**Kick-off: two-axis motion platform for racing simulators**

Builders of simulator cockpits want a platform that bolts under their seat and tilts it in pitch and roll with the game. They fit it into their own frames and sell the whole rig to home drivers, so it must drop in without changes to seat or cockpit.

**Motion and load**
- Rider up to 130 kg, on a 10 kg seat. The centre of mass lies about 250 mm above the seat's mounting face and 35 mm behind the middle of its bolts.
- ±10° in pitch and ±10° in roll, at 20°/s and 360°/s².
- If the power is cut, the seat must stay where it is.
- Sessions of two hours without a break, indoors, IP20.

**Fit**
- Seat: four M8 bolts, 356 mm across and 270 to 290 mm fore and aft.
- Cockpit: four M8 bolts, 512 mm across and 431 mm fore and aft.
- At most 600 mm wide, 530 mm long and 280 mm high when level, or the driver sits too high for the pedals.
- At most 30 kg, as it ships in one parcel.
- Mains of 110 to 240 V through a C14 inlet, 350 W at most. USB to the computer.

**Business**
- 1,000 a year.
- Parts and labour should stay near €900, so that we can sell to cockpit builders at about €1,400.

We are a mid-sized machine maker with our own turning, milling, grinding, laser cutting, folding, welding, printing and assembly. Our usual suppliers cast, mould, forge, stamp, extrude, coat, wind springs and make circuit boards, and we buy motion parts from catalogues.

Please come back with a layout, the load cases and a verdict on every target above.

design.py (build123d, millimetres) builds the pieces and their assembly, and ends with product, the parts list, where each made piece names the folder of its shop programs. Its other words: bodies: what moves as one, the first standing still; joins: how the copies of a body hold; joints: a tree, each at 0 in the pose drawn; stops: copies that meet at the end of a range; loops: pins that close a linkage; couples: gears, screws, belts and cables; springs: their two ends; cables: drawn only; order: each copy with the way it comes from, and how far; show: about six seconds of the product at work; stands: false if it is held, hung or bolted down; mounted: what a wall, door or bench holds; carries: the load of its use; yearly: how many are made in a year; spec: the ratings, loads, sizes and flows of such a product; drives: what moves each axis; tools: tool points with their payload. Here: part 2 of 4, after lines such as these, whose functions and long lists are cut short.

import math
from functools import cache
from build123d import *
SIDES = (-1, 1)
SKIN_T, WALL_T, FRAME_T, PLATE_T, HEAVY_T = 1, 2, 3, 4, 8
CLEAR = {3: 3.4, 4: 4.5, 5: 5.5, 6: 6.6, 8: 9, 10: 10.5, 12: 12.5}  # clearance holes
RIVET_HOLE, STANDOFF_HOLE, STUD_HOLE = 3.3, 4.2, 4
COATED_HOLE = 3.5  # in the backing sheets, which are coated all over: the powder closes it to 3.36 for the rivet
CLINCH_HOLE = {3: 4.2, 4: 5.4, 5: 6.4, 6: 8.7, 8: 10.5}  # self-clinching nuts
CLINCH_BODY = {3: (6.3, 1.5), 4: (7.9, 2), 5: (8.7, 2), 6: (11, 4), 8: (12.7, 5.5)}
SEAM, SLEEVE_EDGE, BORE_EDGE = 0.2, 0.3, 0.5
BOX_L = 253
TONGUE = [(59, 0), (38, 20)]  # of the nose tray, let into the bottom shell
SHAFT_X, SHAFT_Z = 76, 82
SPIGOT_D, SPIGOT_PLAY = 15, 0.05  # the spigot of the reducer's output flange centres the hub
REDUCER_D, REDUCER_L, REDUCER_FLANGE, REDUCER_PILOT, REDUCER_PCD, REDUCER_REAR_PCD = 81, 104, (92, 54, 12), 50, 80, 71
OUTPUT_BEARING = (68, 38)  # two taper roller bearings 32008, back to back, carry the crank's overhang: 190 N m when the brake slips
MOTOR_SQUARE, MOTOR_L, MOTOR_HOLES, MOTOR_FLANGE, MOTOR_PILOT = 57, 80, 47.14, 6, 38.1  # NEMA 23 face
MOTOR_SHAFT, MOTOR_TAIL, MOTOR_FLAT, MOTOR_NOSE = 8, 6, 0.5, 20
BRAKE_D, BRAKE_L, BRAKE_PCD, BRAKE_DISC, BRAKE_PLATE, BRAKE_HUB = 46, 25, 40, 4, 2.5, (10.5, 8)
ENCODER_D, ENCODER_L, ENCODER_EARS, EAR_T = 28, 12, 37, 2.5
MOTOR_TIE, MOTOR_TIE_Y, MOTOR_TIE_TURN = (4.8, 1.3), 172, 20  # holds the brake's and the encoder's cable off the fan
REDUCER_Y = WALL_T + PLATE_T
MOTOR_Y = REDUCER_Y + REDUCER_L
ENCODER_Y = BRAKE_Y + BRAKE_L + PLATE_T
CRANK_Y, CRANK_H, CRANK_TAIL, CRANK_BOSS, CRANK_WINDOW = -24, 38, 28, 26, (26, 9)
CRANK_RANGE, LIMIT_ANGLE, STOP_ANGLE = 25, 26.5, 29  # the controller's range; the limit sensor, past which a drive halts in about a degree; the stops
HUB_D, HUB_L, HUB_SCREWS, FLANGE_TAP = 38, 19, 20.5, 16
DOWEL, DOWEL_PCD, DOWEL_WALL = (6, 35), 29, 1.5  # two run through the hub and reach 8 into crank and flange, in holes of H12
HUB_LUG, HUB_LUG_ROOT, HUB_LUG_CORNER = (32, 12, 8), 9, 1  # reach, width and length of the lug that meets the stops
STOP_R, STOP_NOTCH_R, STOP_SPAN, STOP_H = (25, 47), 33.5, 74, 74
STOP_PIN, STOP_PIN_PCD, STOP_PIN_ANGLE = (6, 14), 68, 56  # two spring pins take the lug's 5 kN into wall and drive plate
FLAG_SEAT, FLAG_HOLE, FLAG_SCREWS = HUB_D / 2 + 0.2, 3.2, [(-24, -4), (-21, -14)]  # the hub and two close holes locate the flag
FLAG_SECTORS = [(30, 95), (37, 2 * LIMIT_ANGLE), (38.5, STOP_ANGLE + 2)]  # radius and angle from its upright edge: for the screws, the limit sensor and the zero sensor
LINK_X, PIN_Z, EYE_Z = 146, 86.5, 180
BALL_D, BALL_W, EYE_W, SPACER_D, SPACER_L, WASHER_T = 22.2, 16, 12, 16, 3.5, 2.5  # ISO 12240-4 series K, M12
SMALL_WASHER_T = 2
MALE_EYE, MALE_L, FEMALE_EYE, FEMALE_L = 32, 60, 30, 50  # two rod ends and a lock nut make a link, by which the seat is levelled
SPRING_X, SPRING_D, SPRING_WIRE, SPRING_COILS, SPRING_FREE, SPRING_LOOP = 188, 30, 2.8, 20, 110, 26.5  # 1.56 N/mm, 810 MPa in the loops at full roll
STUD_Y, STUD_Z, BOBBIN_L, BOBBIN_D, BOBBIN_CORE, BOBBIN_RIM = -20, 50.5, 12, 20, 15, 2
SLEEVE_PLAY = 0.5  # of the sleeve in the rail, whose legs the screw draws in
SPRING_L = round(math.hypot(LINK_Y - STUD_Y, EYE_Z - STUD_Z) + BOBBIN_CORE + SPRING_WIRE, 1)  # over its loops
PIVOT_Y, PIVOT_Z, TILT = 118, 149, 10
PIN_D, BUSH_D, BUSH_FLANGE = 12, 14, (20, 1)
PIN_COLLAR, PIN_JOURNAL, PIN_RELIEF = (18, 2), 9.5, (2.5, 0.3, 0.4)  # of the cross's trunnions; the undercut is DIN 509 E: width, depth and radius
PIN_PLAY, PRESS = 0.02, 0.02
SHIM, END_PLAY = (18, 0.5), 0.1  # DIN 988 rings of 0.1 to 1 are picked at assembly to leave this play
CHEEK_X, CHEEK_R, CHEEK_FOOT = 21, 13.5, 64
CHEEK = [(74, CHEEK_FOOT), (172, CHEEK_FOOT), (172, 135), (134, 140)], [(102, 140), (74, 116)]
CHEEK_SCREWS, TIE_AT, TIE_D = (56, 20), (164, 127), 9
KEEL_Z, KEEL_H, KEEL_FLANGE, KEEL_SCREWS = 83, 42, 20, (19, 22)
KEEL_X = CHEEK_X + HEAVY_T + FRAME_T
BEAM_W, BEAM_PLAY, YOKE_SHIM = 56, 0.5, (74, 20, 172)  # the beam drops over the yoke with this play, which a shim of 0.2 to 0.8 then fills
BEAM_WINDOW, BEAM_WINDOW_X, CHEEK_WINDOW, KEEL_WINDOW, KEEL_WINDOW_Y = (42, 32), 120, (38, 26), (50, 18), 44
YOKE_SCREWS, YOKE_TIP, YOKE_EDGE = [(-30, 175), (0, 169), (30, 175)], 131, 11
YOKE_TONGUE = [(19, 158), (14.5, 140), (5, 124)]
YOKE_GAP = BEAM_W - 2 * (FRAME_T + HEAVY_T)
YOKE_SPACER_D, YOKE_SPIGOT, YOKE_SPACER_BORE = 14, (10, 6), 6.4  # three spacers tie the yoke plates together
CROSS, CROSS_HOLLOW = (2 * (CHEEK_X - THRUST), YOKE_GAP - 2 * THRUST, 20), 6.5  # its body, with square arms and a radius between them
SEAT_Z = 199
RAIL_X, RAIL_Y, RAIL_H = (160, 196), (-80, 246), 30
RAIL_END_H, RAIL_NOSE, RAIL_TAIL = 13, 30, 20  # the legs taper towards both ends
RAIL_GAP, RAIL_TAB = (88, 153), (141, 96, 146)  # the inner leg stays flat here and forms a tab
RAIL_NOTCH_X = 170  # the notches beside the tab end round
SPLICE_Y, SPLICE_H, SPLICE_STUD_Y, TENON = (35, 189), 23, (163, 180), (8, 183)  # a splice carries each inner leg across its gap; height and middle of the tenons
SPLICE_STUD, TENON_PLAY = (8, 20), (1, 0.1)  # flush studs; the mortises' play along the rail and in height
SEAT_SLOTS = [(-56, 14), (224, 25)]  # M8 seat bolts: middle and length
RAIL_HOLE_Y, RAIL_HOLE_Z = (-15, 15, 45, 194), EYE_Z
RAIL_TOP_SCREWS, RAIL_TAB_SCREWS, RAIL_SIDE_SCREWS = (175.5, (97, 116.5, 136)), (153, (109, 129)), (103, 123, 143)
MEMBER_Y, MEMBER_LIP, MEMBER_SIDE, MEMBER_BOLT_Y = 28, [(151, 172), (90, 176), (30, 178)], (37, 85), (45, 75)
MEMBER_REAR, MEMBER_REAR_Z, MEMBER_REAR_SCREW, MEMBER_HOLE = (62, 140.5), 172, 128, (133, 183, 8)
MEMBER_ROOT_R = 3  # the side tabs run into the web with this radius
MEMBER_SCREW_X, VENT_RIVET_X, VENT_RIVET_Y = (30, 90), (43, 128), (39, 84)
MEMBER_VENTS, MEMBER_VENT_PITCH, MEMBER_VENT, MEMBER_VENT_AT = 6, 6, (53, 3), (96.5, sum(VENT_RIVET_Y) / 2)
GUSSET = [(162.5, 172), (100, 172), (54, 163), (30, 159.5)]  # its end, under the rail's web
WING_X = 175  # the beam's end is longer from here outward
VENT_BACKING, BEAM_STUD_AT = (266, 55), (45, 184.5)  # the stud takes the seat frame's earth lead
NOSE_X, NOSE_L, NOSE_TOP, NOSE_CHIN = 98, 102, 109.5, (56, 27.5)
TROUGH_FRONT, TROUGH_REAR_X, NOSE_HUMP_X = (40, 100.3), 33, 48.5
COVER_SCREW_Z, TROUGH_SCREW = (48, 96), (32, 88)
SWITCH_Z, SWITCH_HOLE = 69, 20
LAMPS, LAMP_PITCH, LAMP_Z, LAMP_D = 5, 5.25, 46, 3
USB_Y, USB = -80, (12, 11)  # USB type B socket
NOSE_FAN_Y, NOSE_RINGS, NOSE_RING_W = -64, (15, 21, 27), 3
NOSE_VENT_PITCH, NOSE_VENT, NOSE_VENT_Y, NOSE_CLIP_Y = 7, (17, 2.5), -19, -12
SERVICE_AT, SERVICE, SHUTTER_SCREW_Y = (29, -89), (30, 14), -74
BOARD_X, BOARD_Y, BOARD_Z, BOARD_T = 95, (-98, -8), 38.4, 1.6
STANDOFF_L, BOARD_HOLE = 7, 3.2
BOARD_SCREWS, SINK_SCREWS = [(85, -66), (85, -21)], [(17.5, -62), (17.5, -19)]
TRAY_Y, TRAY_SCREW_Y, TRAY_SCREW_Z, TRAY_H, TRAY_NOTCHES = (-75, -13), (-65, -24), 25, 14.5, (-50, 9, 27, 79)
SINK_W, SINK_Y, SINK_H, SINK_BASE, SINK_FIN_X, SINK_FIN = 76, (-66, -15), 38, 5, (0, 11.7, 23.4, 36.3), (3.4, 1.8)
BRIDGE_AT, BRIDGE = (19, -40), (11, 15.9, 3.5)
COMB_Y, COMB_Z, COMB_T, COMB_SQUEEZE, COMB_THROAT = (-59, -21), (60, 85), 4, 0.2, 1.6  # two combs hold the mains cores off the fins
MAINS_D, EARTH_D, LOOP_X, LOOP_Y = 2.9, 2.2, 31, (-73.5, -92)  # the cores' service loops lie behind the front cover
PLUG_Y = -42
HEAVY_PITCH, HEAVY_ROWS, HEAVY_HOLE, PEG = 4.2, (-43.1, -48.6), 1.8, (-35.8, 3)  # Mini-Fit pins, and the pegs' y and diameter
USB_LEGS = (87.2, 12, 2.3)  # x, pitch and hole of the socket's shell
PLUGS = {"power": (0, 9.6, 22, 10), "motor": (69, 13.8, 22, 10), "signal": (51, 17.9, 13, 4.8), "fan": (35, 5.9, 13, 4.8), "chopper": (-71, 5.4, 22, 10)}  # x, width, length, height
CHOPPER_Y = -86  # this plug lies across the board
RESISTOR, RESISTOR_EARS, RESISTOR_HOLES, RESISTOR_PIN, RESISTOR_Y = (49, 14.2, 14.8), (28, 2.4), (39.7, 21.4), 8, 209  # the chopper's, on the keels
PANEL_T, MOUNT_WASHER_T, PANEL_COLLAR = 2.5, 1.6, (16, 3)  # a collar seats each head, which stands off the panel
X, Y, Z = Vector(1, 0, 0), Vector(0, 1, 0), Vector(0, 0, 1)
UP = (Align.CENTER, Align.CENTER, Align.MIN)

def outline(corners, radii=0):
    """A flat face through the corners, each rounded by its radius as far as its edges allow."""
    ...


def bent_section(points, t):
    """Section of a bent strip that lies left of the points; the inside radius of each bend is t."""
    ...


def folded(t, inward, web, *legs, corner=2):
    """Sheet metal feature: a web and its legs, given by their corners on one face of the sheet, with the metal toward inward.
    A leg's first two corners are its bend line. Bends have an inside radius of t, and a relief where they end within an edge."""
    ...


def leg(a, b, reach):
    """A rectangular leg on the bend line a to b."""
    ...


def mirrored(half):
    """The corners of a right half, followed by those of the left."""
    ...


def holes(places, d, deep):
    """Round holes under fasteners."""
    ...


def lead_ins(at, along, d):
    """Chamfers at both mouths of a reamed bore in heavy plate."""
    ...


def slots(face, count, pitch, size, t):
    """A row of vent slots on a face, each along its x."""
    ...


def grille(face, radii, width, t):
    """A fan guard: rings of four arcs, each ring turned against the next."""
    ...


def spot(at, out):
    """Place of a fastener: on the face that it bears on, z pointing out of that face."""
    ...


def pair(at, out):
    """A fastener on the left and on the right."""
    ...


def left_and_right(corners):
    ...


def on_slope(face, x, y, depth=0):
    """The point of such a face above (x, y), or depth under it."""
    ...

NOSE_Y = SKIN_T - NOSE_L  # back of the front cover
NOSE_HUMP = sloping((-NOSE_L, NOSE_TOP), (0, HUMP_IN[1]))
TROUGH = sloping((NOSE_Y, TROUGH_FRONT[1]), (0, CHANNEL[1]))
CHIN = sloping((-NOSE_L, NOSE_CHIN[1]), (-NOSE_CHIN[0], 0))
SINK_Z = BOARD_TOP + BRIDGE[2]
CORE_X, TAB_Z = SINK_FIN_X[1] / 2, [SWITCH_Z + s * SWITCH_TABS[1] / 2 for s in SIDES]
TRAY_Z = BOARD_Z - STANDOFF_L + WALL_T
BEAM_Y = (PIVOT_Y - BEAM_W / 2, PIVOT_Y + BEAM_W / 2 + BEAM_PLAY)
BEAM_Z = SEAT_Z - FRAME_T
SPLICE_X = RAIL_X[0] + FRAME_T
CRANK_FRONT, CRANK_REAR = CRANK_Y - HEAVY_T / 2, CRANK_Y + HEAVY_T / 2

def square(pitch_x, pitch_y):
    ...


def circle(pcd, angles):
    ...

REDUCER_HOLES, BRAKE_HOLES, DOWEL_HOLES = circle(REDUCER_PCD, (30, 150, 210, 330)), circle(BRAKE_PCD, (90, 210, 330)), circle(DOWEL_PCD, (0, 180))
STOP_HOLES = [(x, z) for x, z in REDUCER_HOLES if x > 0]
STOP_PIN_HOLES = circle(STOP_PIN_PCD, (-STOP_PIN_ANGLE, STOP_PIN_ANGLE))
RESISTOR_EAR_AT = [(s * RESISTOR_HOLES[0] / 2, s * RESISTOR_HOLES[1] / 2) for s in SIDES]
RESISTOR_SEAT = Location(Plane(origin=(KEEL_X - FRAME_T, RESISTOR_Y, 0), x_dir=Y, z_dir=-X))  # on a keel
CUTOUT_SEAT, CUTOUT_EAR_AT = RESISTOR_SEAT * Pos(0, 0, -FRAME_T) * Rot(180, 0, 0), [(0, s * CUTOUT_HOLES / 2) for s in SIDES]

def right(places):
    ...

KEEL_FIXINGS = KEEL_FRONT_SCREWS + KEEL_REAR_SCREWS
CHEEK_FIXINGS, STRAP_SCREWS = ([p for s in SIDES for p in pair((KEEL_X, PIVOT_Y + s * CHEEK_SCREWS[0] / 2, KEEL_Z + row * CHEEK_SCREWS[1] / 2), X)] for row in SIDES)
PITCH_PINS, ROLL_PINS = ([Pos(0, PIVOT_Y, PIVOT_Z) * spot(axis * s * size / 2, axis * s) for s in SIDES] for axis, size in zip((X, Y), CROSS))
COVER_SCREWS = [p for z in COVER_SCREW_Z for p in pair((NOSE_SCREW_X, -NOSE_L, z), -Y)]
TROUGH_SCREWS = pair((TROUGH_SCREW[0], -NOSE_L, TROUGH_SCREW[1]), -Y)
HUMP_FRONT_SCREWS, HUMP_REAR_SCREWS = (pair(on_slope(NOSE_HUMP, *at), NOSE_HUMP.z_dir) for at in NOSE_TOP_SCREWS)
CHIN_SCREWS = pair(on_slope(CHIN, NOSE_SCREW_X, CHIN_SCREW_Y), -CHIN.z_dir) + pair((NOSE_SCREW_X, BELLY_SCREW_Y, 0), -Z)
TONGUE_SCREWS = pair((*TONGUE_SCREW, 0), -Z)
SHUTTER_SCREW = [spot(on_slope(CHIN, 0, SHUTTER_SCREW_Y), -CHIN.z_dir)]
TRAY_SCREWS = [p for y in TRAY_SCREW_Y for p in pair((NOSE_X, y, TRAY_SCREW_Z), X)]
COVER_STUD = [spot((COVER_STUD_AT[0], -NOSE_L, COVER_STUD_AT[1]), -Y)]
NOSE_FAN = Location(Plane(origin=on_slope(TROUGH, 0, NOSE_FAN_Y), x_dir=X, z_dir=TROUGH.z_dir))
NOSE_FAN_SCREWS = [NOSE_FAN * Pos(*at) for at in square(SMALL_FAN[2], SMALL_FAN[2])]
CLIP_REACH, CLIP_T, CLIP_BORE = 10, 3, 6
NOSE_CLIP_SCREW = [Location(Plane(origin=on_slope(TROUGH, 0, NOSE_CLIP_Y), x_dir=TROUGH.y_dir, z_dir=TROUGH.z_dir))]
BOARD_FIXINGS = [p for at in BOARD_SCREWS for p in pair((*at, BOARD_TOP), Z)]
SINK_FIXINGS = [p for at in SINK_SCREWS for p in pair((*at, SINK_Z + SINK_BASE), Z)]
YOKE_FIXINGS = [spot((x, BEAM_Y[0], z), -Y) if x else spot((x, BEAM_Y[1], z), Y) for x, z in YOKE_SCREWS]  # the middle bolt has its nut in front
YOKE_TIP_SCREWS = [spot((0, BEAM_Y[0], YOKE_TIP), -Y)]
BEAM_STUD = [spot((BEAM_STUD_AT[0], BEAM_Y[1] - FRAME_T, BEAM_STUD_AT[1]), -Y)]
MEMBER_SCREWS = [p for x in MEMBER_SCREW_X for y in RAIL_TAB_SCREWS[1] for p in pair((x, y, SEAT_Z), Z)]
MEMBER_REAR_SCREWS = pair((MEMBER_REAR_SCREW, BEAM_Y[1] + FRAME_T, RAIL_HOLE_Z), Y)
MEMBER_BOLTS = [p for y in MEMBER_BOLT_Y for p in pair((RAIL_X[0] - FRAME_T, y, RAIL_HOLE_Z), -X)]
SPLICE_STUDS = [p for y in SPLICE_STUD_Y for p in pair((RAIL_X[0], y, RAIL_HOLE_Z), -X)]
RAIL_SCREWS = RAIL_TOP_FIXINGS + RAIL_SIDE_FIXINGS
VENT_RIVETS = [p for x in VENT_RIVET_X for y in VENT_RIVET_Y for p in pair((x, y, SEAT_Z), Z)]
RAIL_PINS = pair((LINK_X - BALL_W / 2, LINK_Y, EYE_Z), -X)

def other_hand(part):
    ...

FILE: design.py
def make_nose_top():
    front, rear = on_slope(TROUGH, TROUGH_FRONT[0], NOSE_Y), on_slope(TROUGH, TROUGH_REAR_X, -2 * SEAM)
    crest_front = on_slope(NOSE_HUMP, NOSE_HUMP_X, NOSE_Y)
    corner = on_slope(NOSE_HUMP, NOSE_X, rear.Y)
    crest_rear = rear + (crest_front - front) * (corner.Z - rear.Z) / (crest_front.Z - front.Z)
    flank = [front, rear, crest_rear, crest_front]
    hump = [crest_front, crest_rear, corner, on_slope(NOSE_HUMP, NOSE_X, NOSE_Y)]
    x, z = TROUGH_SCREW
    lip = mirrored([(x + 2, NOSE_Y, front.Z), (x + 2, NOSE_Y, z + 8), (x + 7, NOSE_Y, z + 5), (x + 7, NOSE_Y, z - 6.5)])
    with BuildPart() as top:
        folded(SKIN_T, -TROUGH.z_dir, mirrored([front, rear]), lip[-1:] + lip[:-1], *left_and_right(flank), *left_and_right(hump), corner=1)
        grille(Plane(NOSE_FAN), NOSE_RINGS, NOSE_RING_W, SKIN_T)
        for side in SIDES:
            slots(Plane(origin=on_slope(TROUGH, side * 2.5 * NOSE_VENT_PITCH, NOSE_VENT_Y), x_dir=TROUGH.y_dir, z_dir=TROUGH.z_dir), 4, NOSE_VENT_PITCH, NOSE_VENT, SKIN_T)
        holes(HUMP_FRONT_SCREWS + HUMP_REAR_SCREWS + NOSE_FAN_SCREWS + NOSE_CLIP_SCREW, CLEAR[4], SKIN_T)
        holes(TROUGH_SCREWS, CLINCH_HOLE[4], 2 * SKIN_T)
    return top.part


def make_nose_tray():
    knee = [(-NOSE_X, -NOSE_CHIN[0], 0), (NOSE_X, -NOSE_CHIN[0], 0)]
    belly = mirrored([knee[1], (NOSE_X, 0, 0), *[(x, y, 0) for x, y in TONGUE]])
    chin = [*knee, on_slope(CHIN, NOSE_X, NOSE_Y), on_slope(CHIN, -NOSE_X, NOSE_Y)]
    lip = leg(on_slope(CHIN, 20 - NOSE_X, NOSE_Y), on_slope(CHIN, NOSE_X - 20, NOSE_Y), Z * 8)
    with BuildPart() as tray:
        folded(SKIN_T, Z, belly, chin, lip, corner=0)
        with BuildSketch(Plane(origin=on_slope(CHIN, *SERVICE_AT), x_dir=X, z_dir=CHIN.z_dir)):
            RectangleRounded(*SERVICE, 1)
        extrude(amount=SKIN_T, mode=Mode.SUBTRACT)
        holes(CHIN_SCREWS + TONGUE_SCREWS + SHUTTER_SCREW, CLEAR[4], SKIN_T)
    return tray.part


def make_shutter():  # closes the service window from inside
    window = (on_slope(CHIN, 0, SERVICE_AT[1]) - on_slope(CHIN, 0, SHUTTER_SCREW_Y)).length
    with BuildPart() as shutter:
        with BuildSketch():
            add(outline([(-8, -window - 9), (SERVICE_AT[0] + 19, -window - 9), (SERVICE_AT[0] + 19, 12 - window), (8, 8), (-8, 8)], 3))
            Circle(CLINCH_HOLE[4] / 2, mode=Mode.SUBTRACT)
        extrude(amount=WALL_T)
    return shutter.part


def make_front_cover():
    with BuildPart() as cover:
        with BuildSketch(Plane.XZ.offset(NOSE_L)):
            add(outline(mirrored([(NOSE_X, NOSE_CHIN[1]), (NOSE_X, NOSE_TOP), (NOSE_HUMP_X, NOSE_TOP), (TROUGH_FRONT[0], TROUGH_FRONT[1] - 0.5)]), 1))
            with Locations((0, SWITCH_Z)):
                Circle(SWITCH_HOLE / 2, mode=Mode.SUBTRACT)
            with Locations((0, LAMP_Z)), GridLocations(LAMP_PITCH, 0, LAMPS, 1):
                Circle(LAMP_D / 2 + 0.2, mode=Mode.SUBTRACT)
        extrude(amount=-SKIN_T)
        holes(COVER_SCREWS + TROUGH_SCREWS, CLEAR[4], SKIN_T)
        holes(COVER_STUD, STUD_HOLE, SKIN_T)
    return cover.part


def make_board_tray():
    x, (notch_y, middle, inner, outer) = NOSE_X - WALL_T, TRAY_NOTCHES
    with BuildPart() as tray:
        with BuildSketch(Plane.XZ.offset(-TRAY_Y[0])):
            add(bent_section(mirrored([(x, TRAY_Z - TRAY_H), (x, TRAY_Z)]), WALL_T))
        extrude(amount=TRAY_Y[0] - TRAY_Y[1])
        with BuildSketch(Plane.XY.offset(TRAY_Z)):  # the plugs hang through these
            for a, b in ((-outer, -inner), (-middle, middle), (inner, outer)):
                with Locations((a, notch_y)):
                    RectangleRounded(b - a, -notch_y, 3, align=Align.MIN)
        extrude(amount=-WALL_T, mode=Mode.SUBTRACT)
        holes(BOARD_FIXINGS + SINK_FIXINGS, STANDOFF_HOLE, SINK_Z + SINK_BASE - TRAY_Z + WALL_T)
        holes(TRAY_SCREWS, CLINCH_HOLE[4], 2 * WALL_T)
    return tray.part


def make_board():
    with BuildPart() as board:
        with BuildSketch():
            with Locations((0, sum(BOARD_Y) / 2)):
                Rectangle(2 * BOARD_X, BOARD_Y[1] - BOARD_Y[0])
            with Locations([(s * x, y) for s in SIDES for x, y in BOARD_SCREWS + SINK_SCREWS]):
                Circle(BOARD_HOLE / 2, mode=Mode.SUBTRACT)
            for x, columns, pegs in ((0, 2, 1), *((s * PLUGS["motor"][0], 3, 2) for s in SIDES)):
                with Locations([(x, y) for y in HEAVY_ROWS]), GridLocations(HEAVY_PITCH, 0, columns, 1):
                    Circle(HEAVY_HOLE / 2, mode=Mode.SUBTRACT)
                with Locations((x, PEG[0])), GridLocations(2 * HEAVY_PITCH, 0, pegs, 1):
                    Circle(PEG[1] / 2, mode=Mode.SUBTRACT)
            with Locations([(PLUGS["chopper"][0] + y - PLUG_Y, CHOPPER_Y) for y in HEAVY_ROWS]):
                Circle(HEAVY_HOLE / 2, mode=Mode.SUBTRACT)
            with Locations((PLUGS["chopper"][0] + PEG[0] - PLUG_Y, CHOPPER_Y)):
                Circle(PEG[1] / 2, mode=Mode.SUBTRACT)
            with Locations((USB_LEGS[0], USB_Y)), GridLocations(0, USB_LEGS[1], 1, 2):
                Circle(USB_LEGS[2] / 2, mode=Mode.SUBTRACT)
        extrude(amount=BOARD_T)
    return board.part


def sink_section():
    """Corners of the extruded section, with tapered fins."""
    root, tip = (w / 2 for w in SINK_FIN)
    corners = [(-SINK_W / 2, 0), (SINK_W / 2, 0)]
    for x in sorted({s * x for s in SIDES for x in SINK_FIN_X}, reverse=True):
        corners += [(x + root, SINK_BASE), (x + tip, SINK_H), (x - tip, SINK_H), (x - root, SINK_BASE)]
    return corners


def make_heat_sink():
    with BuildPart() as sink:
        with BuildSketch(Plane.XZ.offset(-SINK_Y[0])):
            add(outline(sink_section()))
        extrude(amount=SINK_Y[0] - SINK_Y[1])
        holes([p for at in SINK_SCREWS for p in pair((*at, SINK_BASE), Z)], CLEAR[3], SINK_BASE)
    return sink.part


def comb_corners():
    """Right half of a comb: a leg that fills a middle channel, with a throat from the middle fin to each core."""
    fin = lambda z: (SINK_FIN[0] + (SINK_FIN[1] - SINK_FIN[0]) * (z - SINK_Z - SINK_BASE) / (SINK_H - SINK_BASE)) / 2 - COMB_SQUEEZE
    (bottom, top), tip, r = COMB_Z, SINK_Z + SINK_H, MAINS_D / 2
    corners = [(SINK_FIN_X[1] - fin(top), top), (SINK_FIN_X[1] - fin(bottom + 2), bottom + 2), (SINK_FIN_X[1] - fin(bottom) - 1, bottom), (fin(bottom) + 1, bottom), (fin(bottom + 2), bottom + 2)]
    for z in TAB_Z:
        side = [(fin(z), COMB_THROAT / 2), (CORE_X - r, COMB_THROAT / 2), (CORE_X - r / 2, r), (CORE_X + r / 2, r), (CORE_X + r, COMB_THROAT / 2)]
        corners += [(x, z - dz) for x, dz in side] + [(x, z + dz) for x, dz in side[::-1]]
    return corners + [(fin(tip), tip)]


def make_cable_comb():  # pushed down over the middle fin, which shuts its throats
    with BuildPart() as comb:
        with BuildSketch(Plane.XZ):
            add(outline(mirrored(comb_corners())[::-1]))
        extrude(amount=COMB_T / 2, both=True)
    return comb.part


# ---------------------------------------------------------------- cranks


def make_crank():
    pin, half, boss = Vector(LINK_X - SHAFT_X, PIN_Z - SHAFT_Z), CRANK_H / 2, CRANK_BOSS / 2
    corners = [(-CRANK_TAIL, -half), (12, -half), pin + (boss, 2 - boss), pin + (boss, boss), (12, half), (-CRANK_TAIL, half)]
    with BuildPart() as crank:
        with BuildSketch(Plane.XZ):
            add(outline(corners, [8, 30, boss - 3, boss - 2, 0, 8]))
            Circle((SPIGOT_D + 0.5) / 2, mode=Mode.SUBTRACT)
            with Locations(DOWEL_HOLES):
                Circle(DOWEL[0] / 2, mode=Mode.SUBTRACT)
            with Locations(pin):
                Circle(CLEAR[12] / 2, mode=Mode.SUBTRACT)
            with Locations(pin * 0.55):
                SlotOverall(*CRANK_WINDOW, rotation=math.degrees(math.atan2(pin.Y, pin.X)), mode=Mode.SUBTRACT)
            with GridLocations(HUB_SCREWS, HUB_SCREWS, 2, 2):
                Circle(CLEAR[6] / 2, mode=Mode.SUBTRACT)
            with Locations(FLAG_SCREWS):
                Circle(3 / 2, mode=Mode.SUBTRACT)
        extrude(amount=HEAVY_T / 2, both=True)
    return crank.part


def make_crank_hub():  # carries the crank ahead of the reducer's output flange, and the lug for the stops
    reach, wide, long = HUB_LUG
    with BuildPart() as hub:
        with BuildSketch(Plane.XY.offset(HUB_L)) as lug:
            Circle(HUB_D / 2)
            Rectangle(reach, wide, align=(Align.MIN, Align.CENTER))
            fillet(lug.vertices().filter_by_position(Axis.X, 1, HUB_D / 2).filter_by(lambda v: abs(v.Y) > 1), HUB_LUG_ROOT)
            fillet(lug.vertices().group_by(Axis.X)[-1], HUB_LUG_CORNER)
        extrude(amount=-long)
        Cylinder(HUB_D / 2, HUB_L - long, align=UP)
        for places, d in (([(0, 0)], SPIGOT_D), (square(HUB_SCREWS, HUB_SCREWS), CLEAR[6]), (DOWEL_HOLES, DOWEL[0])):
            holes([spot((x, y, 0), -Z) for x, y in places], d, HUB_L)
        chamfer(hub.edges().filter_by(GeomType.CIRCLE).filter_by(lambda e: abs(e.radius - SPIGOT_D / 2) < 0.01), BORE_EDGE)
    return hub.part


def make_stop_plate():  # pinned under the reducer's inner screws: the hub's lug meets it before the crank reaches an end of its slot
    inner, outer = STOP_R
    side = [Vector(x, HUB_LUG[1] / 2).rotate(Axis.Z, STOP_ANGLE) for x in (0, 2 * outer)]
    with BuildPart() as plate:
        with BuildSketch(mode=Mode.PRIVATE) as notch:
            add(outline([*side, *(Vector(p.X, -p.Y) for p in side[::-1])]))
            Circle(STOP_NOTCH_R, mode=Mode.INTERSECT)
        with BuildSketch() as ring:
            Circle(outer)
            Circle(inner, mode=Mode.SUBTRACT)
            add(outline([(0, 0), *circle(4 * outer, (-STOP_SPAN, 0, STOP_SPAN))]), mode=Mode.INTERSECT)
            Rectangle(2 * outer + 1, STOP_H, mode=Mode.INTERSECT)
            fillet(ring.vertices().filter_by(lambda v: abs(v.Y) > inner / 2), 4)
            add(notch.sketch, mode=Mode.SUBTRACT)
            with Locations(STOP_HOLES):
                Circle(CLEAR[6] / 2, mode=Mode.SUBTRACT)
            with Locations(STOP_PIN_HOLES):
                Circle(STOP_PIN[0] / 2, mode=Mode.SUBTRACT)
        extrude(amount=HEAVY_T)
    return plate.part


def make_zero_flag():  # its upright edge passes over a reflex sensor when the crank is level, and it shades the limit sensor throughout the range
    with BuildPart() as flag:
        with BuildSketch(Plane.XZ):
            for r, span in FLAG_SECTORS:
                with BuildSketch(mode=Mode.PRIVATE) as sector:
                    Circle(r)
                    add(outline([(0, 0), *circle(4 * r, (270 - span, 270 - span / 2, 270))]), mode=Mode.INTERSECT)
                add(sector.sketch)
            Circle(FLAG_SEAT, mode=Mode.SUBTRACT)
            with Locations(FLAG_SCREWS):
                Circle(FLAG_HOLE / 2, mode=Mode.SUBTRACT)
        extrude(amount=WALL_T / 2, both=True)
    return flag.part


def sleeve(d, bore, length):
    """A turned sleeve with its edges broken."""
    with BuildPart() as part:
        Cylinder(d / 2, length, align=UP)
        Cylinder(bore / 2, length, align=UP, mode=Mode.SUBTRACT)
        chamfer(part.edges().filter_by(GeomType.CIRCLE).filter_by(lambda e: e.radius > bore / 2 + 0.1), SLEEVE_EDGE)
    return part.part


SPOOLS = {"Spring bobbin": (CLEAR[10], BOBBIN_L), "Rail sleeve": (12.2, RAIL_X[1] - RAIL_X[0] - 2 * FRAME_T - SLEEVE_PLAY)}  # bore, length
SLEEVES = {  # outside, bore, length
    "Ball spacer": (SPACER_D, 12.2, SPACER_L),
    "Tie sleeve": (TIE_D, 6.2, 2 * CHEEK_X),
    "Panel collar": (PANEL_COLLAR[0], 8.2, PANEL_COLLAR[1]),
    "Sink spacer": (6, 3.2, BRIDGE[2]),
}


def make_ball_spacer():
    return sleeve(*SLEEVES["Ball spacer"])


def make_tie_sleeve():
    return sleeve(*SLEEVES["Tie sleeve"])


def make_panel_collar():
    return sleeve(*SLEEVES["Panel collar"])


def make_sink_spacer():
    return sleeve(*SLEEVES["Sink spacer"])


def spool(bore, length):
    """A sleeve whose rims keep a spring's loop and spread its screw's force."""
    with BuildPart() as part:
        add(sleeve(BOBBIN_D, bore, length))
        with BuildSketch(Plane.XZ):
            with Locations((BOBBIN_CORE / 2, BOBBIN_RIM)):
                Rectangle(BOBBIN_D, length - 2 * BOBBIN_RIM, align=Align.MIN)
        revolve(axis=Axis.Z, mode=Mode.SUBTRACT)
    return part.part


def make_spring_bobbin():
    return spool(*SPOOLS["Spring bobbin"])


def make_rail_sleeve():  # keeps the rail's legs apart and carries the spring's upper loop
    return spool(*SPOOLS["Rail sleeve"])

def make_spring():
    r = (SPRING_D - SPRING_WIRE) / 2
    with BuildPart() as spring:
        with BuildSketch(Plane.XY.offset(SPRING_LOOP)):
            Circle(SPRING_D / 2)
            Circle(SPRING_D / 2 - SPRING_WIRE, mode=Mode.SUBTRACT)
        extrude(amount=SPRING_L - 2 * SPRING_LOOP)
        with Locations([Location((0, 0, z), (90, 0, 0)) for z in (r, SPRING_L - r)]):
            Torus(r, SPRING_WIRE / 2)
        with Locations((r, 0, SPRING_L / 2)):  # where the loops run on into the coils
            Box(SPRING_WIRE / 2, SPRING_WIRE / 2, SPRING_L - 2 * r)
        Box(2 * SPRING_D, 2 * SPRING_D, SPRING_L, align=UP, mode=Mode.INTERSECT)
    return spring.part


# ---------------------------------------------------------------- universal joint and seat frame


def make_keel():  # spans the walls under the channel
    with BuildPart() as keel:
        with BuildSketch():
            tip, front, rear = KEEL_X - KEEL_FLANGE, WALL_T, BOX_L - WALL_T
            add(bent_section([(tip, front), (KEEL_X, front), (KEEL_X, rear), (tip, rear)], FRAME_T))
        extrude(amount=KEEL_H / 2, both=True)
        with BuildSketch(Plane.YZ.offset(KEEL_X)):
            with Locations((KEEL_WINDOW_Y, 0)):
                SlotOverall(*KEEL_WINDOW)
        extrude(amount=-FRAME_T, mode=Mode.SUBTRACT)
        holes([RESISTOR_SEAT * Pos(*at) for at in RESISTOR_EAR_AT + CUTOUT_EAR_AT], 3, FRAME_T)
        lowered = Pos(0, 0, -KEEL_Z)
        holes([lowered * p for p in right(CHEEK_FIXINGS + STRAP_SCREWS)], CLEAR[6], FRAME_T)
        holes([lowered * p for p in right(KEEL_FIXINGS)], CLINCH_HOLE[6], WALL_T + FRAME_T)
    return keel.part


def make_cheek():
    crown = [(PIVOT_Y + CHEEK_R, PIVOT_Z + CHEEK_R), (PIVOT_Y - CHEEK_R, PIVOT_Z + CHEEK_R)]
    with BuildPart() as cheek:
        with BuildSketch(Plane.YZ):
            add(outline(CHEEK[0] + crown + CHEEK[1], [4, 4, 6, 5, CHEEK_R, CHEEK_R, 8, 6]))
            with Locations((PIVOT_Y, PIVOT_Z)):
                Circle(BUSH_D / 2, mode=Mode.SUBTRACT)
            with Locations(TIE_AT):
                Circle(CLEAR[6] / 2, mode=Mode.SUBTRACT)
            with Locations((PIVOT_Y, KEEL_Z)), GridLocations(*CHEEK_SCREWS, 2, 2):
                Circle(6 / 2, mode=Mode.SUBTRACT)
            with Locations((PIVOT_Y, KEEL_Z + 3)):
                RectangleRounded(*CHEEK_WINDOW, 8, mode=Mode.SUBTRACT)
        extrude(amount=HEAVY_T / 2, both=True)
        lead_ins((0, PIVOT_Y, PIVOT_Z), X, BUSH_D)
    return cheek.part


def make_cross():
    (collar, t), (wide, deep, root), journal = PIN_COLLAR, PIN_RELIEF, (PIN_D - PIN_PLAY) / 2
    neck, end = journal - deep, t + PIN_JOURNAL
    profile = [(0, 0), (collar / 2, 0), (collar / 2, t), (neck, t), (neck, t + wide - 1), (journal, t + wide), (journal, end - BORE_EDGE), (journal - BORE_EDGE, end), (0, end)]
    with BuildPart() as trunnion:
        revolve(Plane.XZ * outline(profile, [0, 0, 0, root, 0, 0, 0, 0, 0]), axis=Axis.Z)
    with BuildPart() as cross:
        with BuildSketch() as body:
            Rectangle(2 * CROSS[0], CROSS[2])
            Rectangle(CROSS[2], 2 * CROSS[1])
            fillet(body.vertices().sort_by_distance((0, 0, 0))[:4], CROSS_HOLLOW)
            Rectangle(*CROSS[:2], mode=Mode.INTERSECT)
        extrude(amount=CROSS[2] / 2, both=True)
        with Locations([Pos(0, -PIVOT_Y, -PIVOT_Z) * place for place in PITCH_PINS + ROLL_PINS]):
            add(trunnion.part)
    return cross.part


def make_yoke_spacer():  # its spigots are pressed into the yoke plates
    r, bore, shoulder = (YOKE_SPIGOT[0] + PRESS) / 2, YOKE_SPACER_BORE / 2, YOKE_GAP / 2
    end = shoulder + YOKE_SPIGOT[1]
    half = [(bore, end), (r - BORE_EDGE, end), (r, end - BORE_EDGE), (r, shoulder), (YOKE_SPACER_D / 2, shoulder)]
    with BuildPart() as spacer:
        turned(*half, *((x, -z) for x, z in half[::-1]))
    return spacer.part


def make_yoke_plate():
    x, z = YOKE_SCREWS[2]
    with BuildPart() as plate:
        with BuildSketch(Plane.XZ):
            add(outline(mirrored([(x + YOKE_EDGE, z + YOKE_EDGE), (x + YOKE_EDGE, z - YOKE_EDGE), *YOKE_TONGUE]), 5))
            with Locations((0, PIVOT_Z)):
                Circle(BUSH_D / 2, mode=Mode.SUBTRACT)
            with Locations(YOKE_SCREWS):
                Circle(YOKE_SPIGOT[0] / 2, mode=Mode.SUBTRACT)
            with Locations((0, YOKE_TIP)):
                Circle(5 / 2, mode=Mode.SUBTRACT)
        extrude(amount=HEAVY_T / 2, both=True)
        lead_ins((0, 0, PIVOT_Z), Y, BUSH_D)
        for x, z in YOKE_SCREWS:
            lead_ins((x, 0, z), Y, YOKE_SPIGOT[0])
    return plate.part


def make_yoke_shim():
    wide, tall, middle = YOKE_SHIM
    with BuildPart() as shim:
        with BuildSketch(Plane.XZ):
            with Locations((0, middle)):
                RectangleRounded(wide, tall, 2)
            with Locations(YOKE_SCREWS):
                Circle(CLEAR[6] / 2, mode=Mode.SUBTRACT)
        extrude(amount=BEAM_PLAY)
    return shim.part


def make_beam():
    """A channel under the cross-member: its legs are the gussets of the upper yoke, its ends reach into the rails."""
    (front, rear), end, wing = BEAM_Y, RAIL_X[1] - FRAME_T, RAIL_SIDE_SCREWS[-1] + 7
    web = mirrored([(end, front, BEAM_Z), (end, wing, BEAM_Z), (WING_X, wing, BEAM_Z), (WING_X, rear, BEAM_Z)])
    root, tip, (upper, lower) = GUSSET[0][0], SPLICE_X + PLATE_T + 1, (TENON[1] + s * TENON[0] / 2 for s in (1, -1))
    gussets = [mirrored([(root, BEAM_Z), *GUSSET, *tongue]) for tongue in (YOKE_TONGUE, [])]
    with BuildPart() as beam:
        ends = left_and_right(leg(web[0], web[1], -Z * 24))
        folded(FRAME_T, -Z, web, *ends, *([(x, y, z) for x, z in gusset[-1:] + gusset[:-1]] for y, gusset in zip(BEAM_Y, gussets)), corner=5)
        with BuildSketch(Plane.XZ.offset(-front), Plane.XZ.offset(FRAME_T - rear)):  # tenons for the splices
            for s in SIDES:
                add(outline([(s * x, z) for x, z in ((root, lower), (tip - 1, lower), (tip, lower + 1), (tip, upper - 1), (tip - 1, upper), (root, upper))][::s]))
        extrude(amount=-FRAME_T)
        holes([spot((0, front, PIVOT_Z), -Y)], PIN_D + 0.5, FRAME_T)
        holes(YOKE_FIXINGS, CLEAR[6], rear - front)
        holes(YOKE_TIP_SCREWS, CLEAR[5], FRAME_T)
        holes(BEAM_STUD, STUD_HOLE, FRAME_T)
        holes(MEMBER_SCREWS, CLINCH_HOLE[5], 2 * FRAME_T)
        holes(RAIL_SCREWS, CLEAR[5], 2 * FRAME_T)
        holes(MEMBER_REAR_SCREWS, CLEAR[6], 2 * FRAME_T)
        with BuildSketch(Plane.XY.offset(BEAM_Z)):
            with Locations([(s * BEAM_WINDOW_X, PIVOT_Y) for s in SIDES]):
                RectangleRounded(*BEAM_WINDOW, 8)
        extrude(amount=-FRAME_T, mode=Mode.SUBTRACT)
    return beam.part


def make_cross_member():
    x, rear, tab_y = RAIL_X[0], BEAM_Y[1] + FRAME_T, RAIL_TAB[1] - 0.5
    lip_x, (inner, outer) = MEMBER_LIP[0][0], MEMBER_REAR
    half = [(lip_x, MEMBER_Y), (lip_x, MEMBER_SIDE[0]), (x, MEMBER_SIDE[0]), (x, MEMBER_SIDE[1]), (lip_x, MEMBER_SIDE[1]), (lip_x, tab_y), (outer, tab_y), (outer, rear), (inner - 6, rear), (inner - 9, BEAM_Y[1])]
    lip = mirrored([(lip_x, MEMBER_Y, SEAT_Z), *[(a, MEMBER_Y, z) for a, z in MEMBER_LIP]])
    side = leg((x, MEMBER_SIDE[0], SEAT_Z), (x, MEMBER_SIDE[1], SEAT_Z), Z * (MEMBER_LIP[0][1] - SEAT_Z))
    back = leg((inner, rear, SEAT_Z), (outer, rear, SEAT_Z), Z * (MEMBER_REAR_Z - SEAT_Z))
    with BuildPart() as member:
        folded(FRAME_T, -Z, mirrored([(a, b, SEAT_Z) for a, b in half]), *left_and_right(side), *left_and_right(back), lip[-1:] + lip[:-1], corner=1.5)
        with BuildSketch(Plane.XY.offset(SEAT_Z)):
            for y, away in zip(MEMBER_SIDE, SIDES):
                with Locations((lip_x + MEMBER_ROOT_R / 2, y + away * MEMBER_ROOT_R / 2)):
                    Rectangle(MEMBER_ROOT_R, MEMBER_ROOT_R)
                with Locations((lip_x + MEMBER_ROOT_R, y + away * MEMBER_ROOT_R)):
                    Circle(MEMBER_ROOT_R, mode=Mode.SUBTRACT)
            mirror(about=Plane.YZ)
        extrude(amount=-FRAME_T)
        for s in SIDES:
            slots(Plane(origin=(s * MEMBER_VENT_AT[0], MEMBER_VENT_AT[1], SEAT_Z)), MEMBER_VENTS, MEMBER_VENT_PITCH, MEMBER_VENT, FRAME_T)
        holes(pair((MEMBER_HOLE[0], MEMBER_Y, MEMBER_HOLE[1]), -Y), MEMBER_HOLE[2], FRAME_T)
        holes(MEMBER_BOLTS, CLEAR[8], FRAME_T)
        holes(MEMBER_REAR_SCREWS, CLEAR[6], FRAME_T)
        holes(MEMBER_SCREWS, CLEAR[5], FRAME_T)
        holes(VENT_RIVETS, RIVET_HOLE, FRAME_T)
    return member.part


def make_right_rail():
    (inner, outer), (front, rear), (tab_x, tab_front, tab_rear) = RAIL_X, RAIL_Y, RAIL_TAB
    bottom, tip = SEAT_Z - RAIL_H, SEAT_Z - RAIL_END_H
    web = [(outer, front), (outer, rear), (inner, rear), (inner, tab_rear), (tab_x, tab_rear), (tab_x, tab_front), (inner, tab_front), (inner, front)]
    nose, tail = [(front + RAIL_NOSE, bottom), (front, tip)], [(rear, tip), (rear - RAIL_TAIL, bottom)]
    legs = [
        (outer, [(front, SEAT_Z), (rear, SEAT_Z), *tail, *nose]),
        (inner, [(front, SEAT_Z), (RAIL_GAP[0], SEAT_Z), (RAIL_GAP[0], bottom), *nose]),
        (inner, [(RAIL_GAP[1], SEAT_Z), (rear, SEAT_Z), *tail, (RAIL_GAP[1], bottom)]),
    ]
    with BuildPart() as rail:
        folded(FRAME_T, -Z, [(x, y, SEAT_Z) for x, y in web], *([(x, y, z) for y, z in corners] for x, corners in legs))
        with BuildSketch(Plane.XY.offset(SEAT_Z)):
            for y, length in SEAT_SLOTS:
                with Locations(((inner + outer) / 2, y)):
                    SlotOverall(length, CLEAR[8], rotation=90)
            for a, b in ((RAIL_GAP[0], tab_front), (tab_rear, RAIL_GAP[1])):
                with Locations((inner, (a + b) / 2)):
                    SlotOverall(2 * (RAIL_NOTCH_X - inner), b - a)
        extrude(amount=-FRAME_T, mode=Mode.SUBTRACT)
        holes(right(RAIL_PINS), CLEAR[12], outer - inner + BALL_W + 6)
        holes([spot((outer, y, RAIL_HOLE_Z), X) for y in RAIL_HOLE_Y] + [spot((inner, RAIL_HOLE_Y[-1], RAIL_HOLE_Z), -X)], CLEAR[8], FRAME_T)
        holes(right(MEMBER_BOLTS), CLEAR[8], 2 * FRAME_T)
        holes(right(SPLICE_STUDS), SPLICE_STUD[0], FRAME_T)
        holes(right(RAIL_SCREWS), CLEAR[5], FRAME_T)
    return rail.part


def make_left_rail():
    return other_hand(make_right_rail())


def make_rail_splice():  # closes the rail's section over the beam, and hangs its inner leg on the tenons of both gussets
    (front, rear), bottom = SPLICE_Y, SEAT_Z - RAIL_H
    with BuildPart() as splice:
        with BuildSketch(Plane.YZ):
            with Locations(((front + rear) / 2, bottom + SPLICE_H / 2)):
                RectangleRounded(rear - front, SPLICE_H, 8)
            with Locations([(y, RAIL_HOLE_Z) for y in MEMBER_BOLT_Y + SPLICE_STUD_Y]):
                Circle(CLEAR[8] / 2, mode=Mode.SUBTRACT)
            with Locations([(y - s * FRAME_T / 2, TENON[1]) for s, y in zip(SIDES, BEAM_Y)]):
                RectangleRounded(FRAME_T + 2 * TENON_PLAY[0], TENON[0] + TENON_PLAY[1], TENON_PLAY[0], mode=Mode.SUBTRACT)
        extrude(amount=PLATE_T / 2, both=True)
    return splice.part


def make_vent_backing():  # the red sheet under the cross-member's slots
    with BuildPart() as sheet:
        with BuildSketch():
            RectangleRounded(*VENT_BACKING, 3)
            with Locations([(s * x, y - MEMBER_VENT_AT[1]) for s in SIDES for x in VENT_RIVET_X for y in VENT_RIVET_Y]):
                Circle(COATED_HOLE / 2, mode=Mode.SUBTRACT)
        extrude(amount=-SKIN_T)
    return sheet.part


# ---------------------------------------------------------------- bought: fasteners

HEADS = {  # diameter, height and key of the head
    "ISO4762": {3: (5.5, 3, 2.5), 4: (7, 4, 3), 5: (8.5, 5, 4), 6: (10, 6, 5), 10: (16, 10, 8), 12: (18, 12, 10)},
    "ISO7380": {3: (5.7, 1.65, 2), 4: (7.6, 2.2, 2.5), 5: (9.5, 2.75, 3), 6: (10.5, 3.3, 4), 8: (14, 4.4, 5)},
}
NUTS = {  # flats, height, with insert
    "ISO4032": {4: (7, 3.2, 0)}, "ISO4035": {12: (18, 6, 0)}, "DIN985": {12: (19, 8.3, 12)},
    "ISO7040": {5: (8, 4.7, 6.2), 6: (10, 5.2, 7), 8: (13, 6.8, 9.2), 10: (16, 8.4, 11.4), 12: (18, 10.8, 14.4)},
}
WASHERS = {"ISO7089": {6: (6.4, 12, 1.6), 8: (8.4, 16, MOUNT_WASHER_T), 10: (10.5, 20, 2), 12: (13, 24, WASHER_T)}, "ISO7092": {12: (13, 20, SMALL_WASHER_T)}}


def hex_socket(top, key, deep):
    with BuildSketch(Plane.XY.offset(top)) as socket:
        RegularPolygon(key / 2, 6, major_radius=False)
    extrude(socket.sketch, amount=-deep, mode=Mode.SUBTRACT)


def turned(*profile):
    """A solid of revolution about z, through corners (radius, z)."""
    revolve(Plane.XZ * outline(profile), axis=Axis.Z)


def make_screw(standard, d, length):
    head, high, key = HEADS[standard][d]
    with BuildPart() as screw:
        with BuildSketch(Plane.XZ):
            with BuildLine():
                rim = 0.9 * high if standard == "ISO4762" else 0.15 * high
                crown = 0.44 * head if standard == "ISO4762" else 0.62 * key
                Polyline((crown, high), (0, high), (0, -length), (0.39 * d, -length), (d / 2, 0.5 - length), (d / 2, 0), (head / 2, 0), (head / 2, rim))
                SagittaArc((head / 2, rim), (crown, high), -0.1 * (high - rim))
            make_face()
        revolve(axis=Axis.Z)
        hex_socket(high, key, 0.55 * high)
    return screw.part


def make_countersunk_screw():
    with BuildPart() as screw:
        turned((0, 0), (0, -8), (1.5, -8), (1.5, -1.86), (3.36, 0))
        hex_socket(0, 2, 1.3)
    return screw.part


FLANGE_NUT_H = 4.6


def make_flange_nut(d):  # its teeth are left out
    with BuildPart() as nut:
        with BuildSketch():
            RegularPolygon(7 / 2, 6, major_radius=False)
        extrude(amount=FLANGE_NUT_H)
        turned((0, 0), (5, 0), (5, 0.8), (3.4, 1.5), (0, 1.5))
        Cylinder(d / 2, FLANGE_NUT_H, align=UP, mode=Mode.SUBTRACT)
    return nut.part


def make_nut(standard, d):
    flats, high, with_insert = NUTS[standard][d]
    with BuildPart() as nut:
        with BuildSketch():
            RegularPolygon(flats / 2, 6, major_radius=False)
        extrude(amount=high)
        revolve(Plane.XZ * outline([(0, 0), (flats / 2, 0), (0.6 * flats, 0.06 * flats), (0.6 * flats, high - 0.06 * flats), (flats / 2, high), (0, high)]), axis=Axis.Z, mode=Mode.INTERSECT)
        if with_insert:
            turned((0, high), (0.47 * flats, high), (0.47 * flats, with_insert - 1), (0.4 * flats, with_insert), (0, with_insert))
        Cylinder(d / 2, max(high, with_insert), align=UP, mode=Mode.SUBTRACT)
    return nut.part


def make_washer(standard, d):
    bore, outside, t = WASHERS[standard][d]
    with BuildPart() as washer:
        turned((bore / 2, 0), (outside / 2, 0), (outside / 2, t), (bore / 2, t))
    return washer.part


def make_rivet(grip):  # as set
    with BuildPart() as rivet:
        turned((0, 0.3), (1, 0.3), (1, 1.1), (2.2, 0.95), (3.35, 0.45), (3.35, 0), (1.6, 0), (1.6, -grip), (2.3, -grip - 0.7), (2.3, -grip - 1.6), (1.6, -grip - 3.2), (1, -grip - 4.4), (0, -grip - 4.4))
    return rivet.part


def make_clinch_nut(d):
    shank, (body, high) = CLINCH_HOLE[d], CLINCH_BODY[d]
    with BuildPart() as nut:
        turned((d / 2, -0.9), (shank / 2, -0.9), (shank / 2, 0), (body / 2, 0), (body / 2, high), (d / 2, high))
    return nut.part


def make_standoff():
    with BuildPart() as standoff:
        turned((1.5, 0), (STANDOFF_HOLE / 2, 0), (STANDOFF_HOLE / 2, STANDOFF_L), (1.5, STANDOFF_L))
    return standoff.part


def make_stud(d, length):
    with BuildPart() as stud:
        turned((0, 0), (d / 2, 0), (d / 2, length - 0.5), (d / 2 - 0.45, length), (0, length))
    return stud.part


def make_shim():
    bore, (outside, t) = PIN_D + 0.1, SHIM
    with BuildPart() as shim:
        turned((bore / 2, 0), (outside / 2, 0), (outside / 2, t), (bore / 2, t))
    return shim.part


def make_dowel():  # as fitted; its coils are drawn as one wall
    r, length = DOWEL[0] / 2 + 0.02, DOWEL[1]
    with BuildPart() as pin:
        turned((r - DOWEL_WALL, 0), (r - 0.3, 0), (r, 1.5), (r, length - 1.5), (r - 0.3, length), (r - DOWEL_WALL, length))
    return pin.part


def make_bush():  # drawn oversize, as sold
    bore, outside, (flange, t) = PIN_D / 2 + 0.04, BUSH_D / 2 + 0.015, BUSH_FLANGE
    with BuildPart() as bush:
        turned((bore, -HEAVY_T), (outside - 0.25, -HEAVY_T), (outside, 0.6 - HEAVY_T), (outside, 0), (flange / 2, 0), (flange / 2, t), (bore + 0.5, t), (bore, t - 0.5))
    return bush.part


def make_spring_pin():  # as fitted; its slit is left out
    r, length = STOP_PIN[0] / 2 + 0.02, STOP_PIN[1]
    with BuildPart() as pin:
        turned((r - 1.2, 0), (r - 0.3, 0), (r, -1.2), (r, 1.2 - length), (r - 0.3, -length), (r - 1.2, -length))
    return pin.part


def make_grommet(length, hole, panel):
    with BuildPart() as grommet:
        for more, bottom, t in ((3.5, 0, 2), (0, -panel, panel), (3.5, -panel - 2, 2)):
            with BuildSketch(Plane.XY.offset(bottom)):
                for size, mode in ((more, Mode.ADD), (-4, Mode.SUBTRACT)):
                    if length > hole:
                        SlotOverall(length + size, hole + size, mode=mode)
                    else:
                        Circle((hole + size) / 2, mode=mode)
            extrude(amount=t)
    return grommet.part


def make_cable_clip():
    r = CLIP_BORE / 2 + CLIP_T / 2
    with BuildPart() as clip:
        with BuildSketch(Plane.XZ):
            with Locations((-CLIP_REACH, 0)):
                Rectangle(CLIP_REACH + 5, CLIP_T, align=Align.MIN)
            with Locations((-CLIP_REACH, r)):
                Circle(r)
                Circle(CLIP_BORE / 2, mode=Mode.SUBTRACT)
        extrude(amount=5, both=True)
        Cylinder(4.1 / 2, CLIP_T, align=UP, mode=Mode.SUBTRACT)
    return clip.part


def make_motor_tie():
    (wide, t), r = MOTOR_TIE, MOTOR_SQUARE / 2 - 0.5
    with BuildPart() as tie:
        with BuildSketch():
            for more, mode in ((t, Mode.ADD), (0, Mode.SUBTRACT)):
                Circle(r + more, mode=mode)
                with Locations((0, 0.5 - r)):  # round the two cables
                    Circle(5.5 + more, mode=mode)
        extrude(amount=wide / 2, both=True)
        with Locations((0, r + t / 2)):
            Box(8, 5.6, 7.9, align=(Align.CENTER, Align.MIN, Align.CENTER))
    return tie.part


RING_T, RING_REACH = 0.75, 17


def make_ring_terminal():
    with BuildPart() as ring:
        with BuildSketch():
            Circle(4)
            Rectangle(9, 3, align=(Align.MIN, Align.CENTER))
            Circle(4.3 / 2, mode=Mode.SUBTRACT)
        extrude(amount=RING_T)
        with Locations(Location((7, 0, 2.2), (0, 90, 0))):
            Cylinder(2.15, RING_REACH - 7, align=UP)
    return ring.part


# ---------------------------------------------------------------- bought: rod ends


def rod_eye(d):
    Cylinder(d / 2, EYE_W, rotation=(90, 0, 0))
    with Locations([Location((0, s * EYE_W / 2, 0), (90, 0, 0)) for s in SIDES]):
        Cylinder(LINER_D / 2, EYE_W, mode=Mode.SUBTRACT)


LINER_D = 25


def make_male_rod_end():
    with BuildPart() as end:
        rod_eye(MALE_EYE)
        fillet(end.edges().filter_by(GeomType.CIRCLE).filter_by(lambda e: e.radius > LINER_D / 2 + 1), 1.8)
        turned((0, -14), (5.9, -14), (6, -21), (6, 1.2 - MALE_L), (4.8, -MALE_L), (0, -MALE_L))
        with BuildSketch(Plane.XZ):
            add(outline(mirrored([(6, -21), (9.5, -11), (7, -11.5), (3, -13.5)])))
        extrude(amount=3.5, both=True)
    return end.part


def make_female_rod_end():
    with BuildPart() as end:
        rod_eye(FEMALE_EYE)
        fillet(end.edges().filter_by(GeomType.CIRCLE).filter_by(lambda e: e.radius > LINER_D / 2 + 1), 1.5)
        turned((0, -13), (5.5, -13), (8.75, -17), (8.75, -FEMALE_L), (0, -FEMALE_L))
        with BuildSketch(Plane.XY.offset(-FEMALE_L)):
            RegularPolygon(19 / 2, 6, major_radius=False)
        extrude(amount=6.5)
        with Locations((0, 0, -FEMALE_L)):
            Cylinder(12 / 2, 22, align=UP, mode=Mode.SUBTRACT)
    return end.part


def make_rod_end_liner():
    with BuildPart() as liner:
        Cylinder(LINER_D / 2, EYE_W - 0.6, rotation=(90, 0, 0))
        Sphere(BALL_D / 2 + 0.04, rotation=(90, 0, 0), mode=Mode.SUBTRACT)
    return liner.part


def make_rod_end_ball():
    with BuildPart() as ball:
        Sphere(BALL_D / 2)
        Box(BALL_D + 1, BALL_D + 1, BALL_W, mode=Mode.INTERSECT)
        Cylinder(12 / 2 + 0.01, BALL_W, mode=Mode.SUBTRACT)
    return ball.part


# ---------------------------------------------------------------- bought: reducer, motor, brake, encoder (z to the rear

FLANGE_FACE, SPIGOT_END = CRANK_REAR + HUB_L - REDUCER_Y, CRANK_FRONT - REDUCER_Y
BEARING_END = 2 + OUTPUT_BEARING[1]
REDUCER_REAR_HOLES = circle(REDUCER_REAR_PCD, (0, 90, 180, 270))
MOTOR_TAP, BRAKE_TAP = 10, 10


def tapped(places, d, face, deep):
    """Blind threads along z in a bought unit."""
    with Locations([(x, y, face + deep / 2) for x, y in places]):
        Cylinder(d / 2, abs(deep), mode=Mode.SUBTRACT)


def flatted_bore(d, start, end):
    with BuildSketch(Plane.XY.offset(start)) as bore:
        Circle(d / 2 + 0.01)
        with Locations((0, d / 2 - MOTOR_FLAT + 0.01)):
            Rectangle(d, 2, align=(Align.CENTER, Align.MIN), mode=Mode.SUBTRACT)
    extrude(bore.sketch, amount=end - start, mode=Mode.SUBTRACT)


def make_reducer_case():
    r, rear, seat = REDUCER_D / 2, REDUCER_L, OUTPUT_BEARING[0] / 2 + 0.05
    seams = [p for z in (40, 64, 88) for p in ((r, z - 0.5), (r - 0.5, z), (r, z + 0.5))]
    with BuildPart() as case:
        with BuildSketch():
            Circle(REDUCER_FLANGE[0] / 2)
            Rectangle(REDUCER_D + 1, REDUCER_FLANGE[1], mode=Mode.INTERSECT)
            Circle(r - 5, mode=Mode.SUBTRACT)
        extrude(amount=REDUCER_FLANGE[2])
        turned(
            (HUB_D / 2 + 0.05, -3.5), (REDUCER_PILOT / 2 - 0.5, -3.5), (REDUCER_PILOT / 2, -3), (REDUCER_PILOT / 2, 0), (r, 0), *seams, (r, rear),
            (MOTOR_PILOT / 2 + 0.03, rear), (MOTOR_PILOT / 2 + 0.03, rear - 2), (10.05, rear - 2), (10.05, 88), (32, 88), (32, BEARING_END), (seat, BEARING_END), (seat, 2), (HUB_D / 2 + 0.05, 2),
        )
        tapped(REDUCER_HOLES, 6, 0, REDUCER_FLANGE[2])
        tapped(square(MOTOR_HOLES, MOTOR_HOLES), 4, rear, -MOTOR_TAP)
        tapped(REDUCER_REAR_HOLES, 5, rear, -MOTOR_TAP)
    return case.part


def make_reducer_output():
    """Output flange with its spigot, bearings and planet carrier; the teeth are not drawn."""
    r, flange, bearing = (SPIGOT_D - SPIGOT_PLAY) / 2, HUB_D / 2, OUTPUT_BEARING[0] / 2
    with BuildPart() as output:
        turned(
            (0, SPIGOT_END + 3), (1.5, SPIGOT_END), (4.5, SPIGOT_END), (4.5, SPIGOT_END + 1), (6, SPIGOT_END + 1), (6, SPIGOT_END), (r - 0.5, SPIGOT_END), (r, SPIGOT_END + 0.5), (r, FLANGE_FACE),
            (flange, FLANGE_FACE), (flange, 2.1), (bearing, 2.1), (bearing, BEARING_END - 0.1), (31, BEARING_END - 0.1), (31, 84), (5.5, 84), (5.5, 70), (0, 70),
        )
        tapped(square(HUB_SCREWS, HUB_SCREWS), 6, FLANGE_FACE, FLANGE_TAP)
        holes([spot((x, y, FLANGE_FACE), -Z) for x, y in DOWEL_HOLES], DOWEL[0], DOWEL[1] - HEAVY_T - HUB_L + 2)
    return output.part


def make_reducer_input():
    """Sun gear and the coupling for the motor's shaft."""
    with BuildPart() as sun:
        turned((0, 71), (5, 71), (5, 84.1), (13, 84.1), (13, 87.9), (10, 87.9), (10, REDUCER_L - 3), (0, REDUCER_L - 3))
        flatted_bore(MOTOR_SHAFT, REDUCER_L - MOTOR_NOSE + 2, REDUCER_L)
    return sun.part


def make_motor_stator():
    r, bore = MOTOR_SQUARE / 2 - 0.5, MOTOR_SHAFT / 2 + 0.05
    with BuildPart() as stator:
        with BuildSketch():
            RectangleRounded(MOTOR_SQUARE, MOTOR_SQUARE, 4)
            Circle(r - 5, mode=Mode.SUBTRACT)
            with GridLocations(MOTOR_HOLES, MOTOR_HOLES, 2, 2):
                Circle(CLEAR[4] / 2, mode=Mode.SUBTRACT)
        extrude(amount=MOTOR_FLANGE)
        turned((bore, -1.6), (MOTOR_PILOT / 2, -1.6), (MOTOR_PILOT / 2, 0), (r, 0), (r, MOTOR_L), (bore, MOTOR_L), (bore, MOTOR_L - 12), (14.5, MOTOR_L - 12), (14.5, 10), (bore, 10))
        tapped(BRAKE_HOLES, 3, MOTOR_L, -BRAKE_TAP)
    return stator.part


def make_motor_rotor():
    r, tip, tail = MOTOR_SHAFT / 2, 2.5 - MOTOR_NOSE, ENCODER_Y - MOTOR_Y + ENCODER_L - 3
    with BuildPart() as rotor:
        turned((0, tip), (r, tip), (r, 10.1), (14, 10.1), (14, MOTOR_L - 12.1), (r, MOTOR_L - 12.1), (r, MOTOR_L - 1), (MOTOR_TAIL / 2, MOTOR_L - 1), (MOTOR_TAIL / 2, tail), (0, tail))
        for d, start, end in ((MOTOR_SHAFT, tip, -2), (MOTOR_TAIL, MOTOR_L, tail)):
            with Locations((0, d / 2 - MOTOR_FLAT, start)):
                Box(MOTOR_SHAFT, 2, end - start, align=(Align.CENTER, Align.MIN, Align.MIN), mode=Mode.SUBTRACT)
    return rotor.part


def make_brake_body():
    """Coil and spring pot on three sleeves, with the armature plate."""
    with BuildPart() as brake:
        r, bore, coil = BRAKE_D / 2, BRAKE_HUB[0] / 2 + 0.5, BRAKE_DISC + BRAKE_PLATE
        turned((bore, BRAKE_DISC), (r - 0.5, BRAKE_DISC), (r - 0.5, coil), (r, coil), (r, BRAKE_L - 0.5), (r - 0.5, BRAKE_L), (bore, BRAKE_L))
        with Locations(BRAKE_HOLES):
            Cylinder(5 / 2, coil, align=UP)
            Cylinder(3.2 / 2, BRAKE_L, align=UP, mode=Mode.SUBTRACT)
    return brake.part


def make_brake_disc():
    r, hub, long = BRAKE_PCD / 2 - 3.5, BRAKE_HUB[0] / 2, BRAKE_HUB[1]
    with BuildPart() as disc:
        turned((0, 0.05), (r, 0.05), (r, BRAKE_DISC - 0.05), (hub, BRAKE_DISC - 0.05), (hub, long), (0, long))
        flatted_bore(MOTOR_TAIL, 0, long)
    return disc.part


def make_encoder_plate():
    with BuildPart() as plate:
        with BuildSketch():
            Circle(BRAKE_D / 2 + 2)
            Circle(MOTOR_TAIL / 2 + 2, mode=Mode.SUBTRACT)
            with Locations(BRAKE_HOLES):
                Circle(CLEAR[3] / 2, mode=Mode.SUBTRACT)
            with GridLocations(ENCODER_EARS, 0, 2, 1):
                Circle(3 / 2, mode=Mode.SUBTRACT)
        extrude(amount=-PLATE_T)
    return plate.part


def make_encoder_case():
    with BuildPart() as case:
        with BuildSketch():
            SlotCenterToCenter(ENCODER_EARS, 8)
            with GridLocations(ENCODER_EARS, 0, 2, 1):
                Circle(3.2 / 2, mode=Mode.SUBTRACT)
        extrude(amount=EAR_T)
        turned((0, 0), (ENCODER_D / 2, 0), (ENCODER_D / 2, ENCODER_L - 1), (ENCODER_D / 2 - 1, ENCODER_L), (0, ENCODER_L))
        revolve(Plane.XZ * outline([(0, 0), (5, 0), (5, 1.5), (9.3, 1.5), (9.3, ENCODER_L - 2), (0, ENCODER_L - 2)]), axis=Axis.Z, mode=Mode.SUBTRACT)
    return case.part


def make_encoder_ring():
    with BuildPart() as ring:
        turned((0, 1.6), (9, 1.6), (9, ENCODER_L - 2.1), (0, ENCODER_L - 2.1))
        flatted_bore(MOTOR_TAIL, 0, ENCODER_L)
    return ring.part


# ---------------------------------------------------------------- bought: electrics


def make_resistor():
    (long, wide, tall), (ears, t) = RESISTOR, RESISTOR_EARS
    with BuildPart() as resistor:
        with BuildSketch(Plane.YZ):
            add(outline(mirrored([(wide / 2, 0), (wide / 2, tall)]), [0, 3, 3, 0]))
        extrude(amount=long / 2, both=True)
        with BuildSketch():
            with Locations([(x, y / 2) for x, y in RESISTOR_EAR_AT]):
                RectangleRounded(long - RESISTOR_HOLES[0], ears - RESISTOR_HOLES[1] / 2, 1)
            with Locations(RESISTOR_EAR_AT):
                Circle(3.2 / 2, mode=Mode.SUBTRACT)
        extrude(amount=t)
        with Locations((0, 0, tall / 2)):
            Cylinder(2.5 / 2, long + 2 * RESISTOR_PIN, rotation=(0, 90, 0))
    return resistor.part
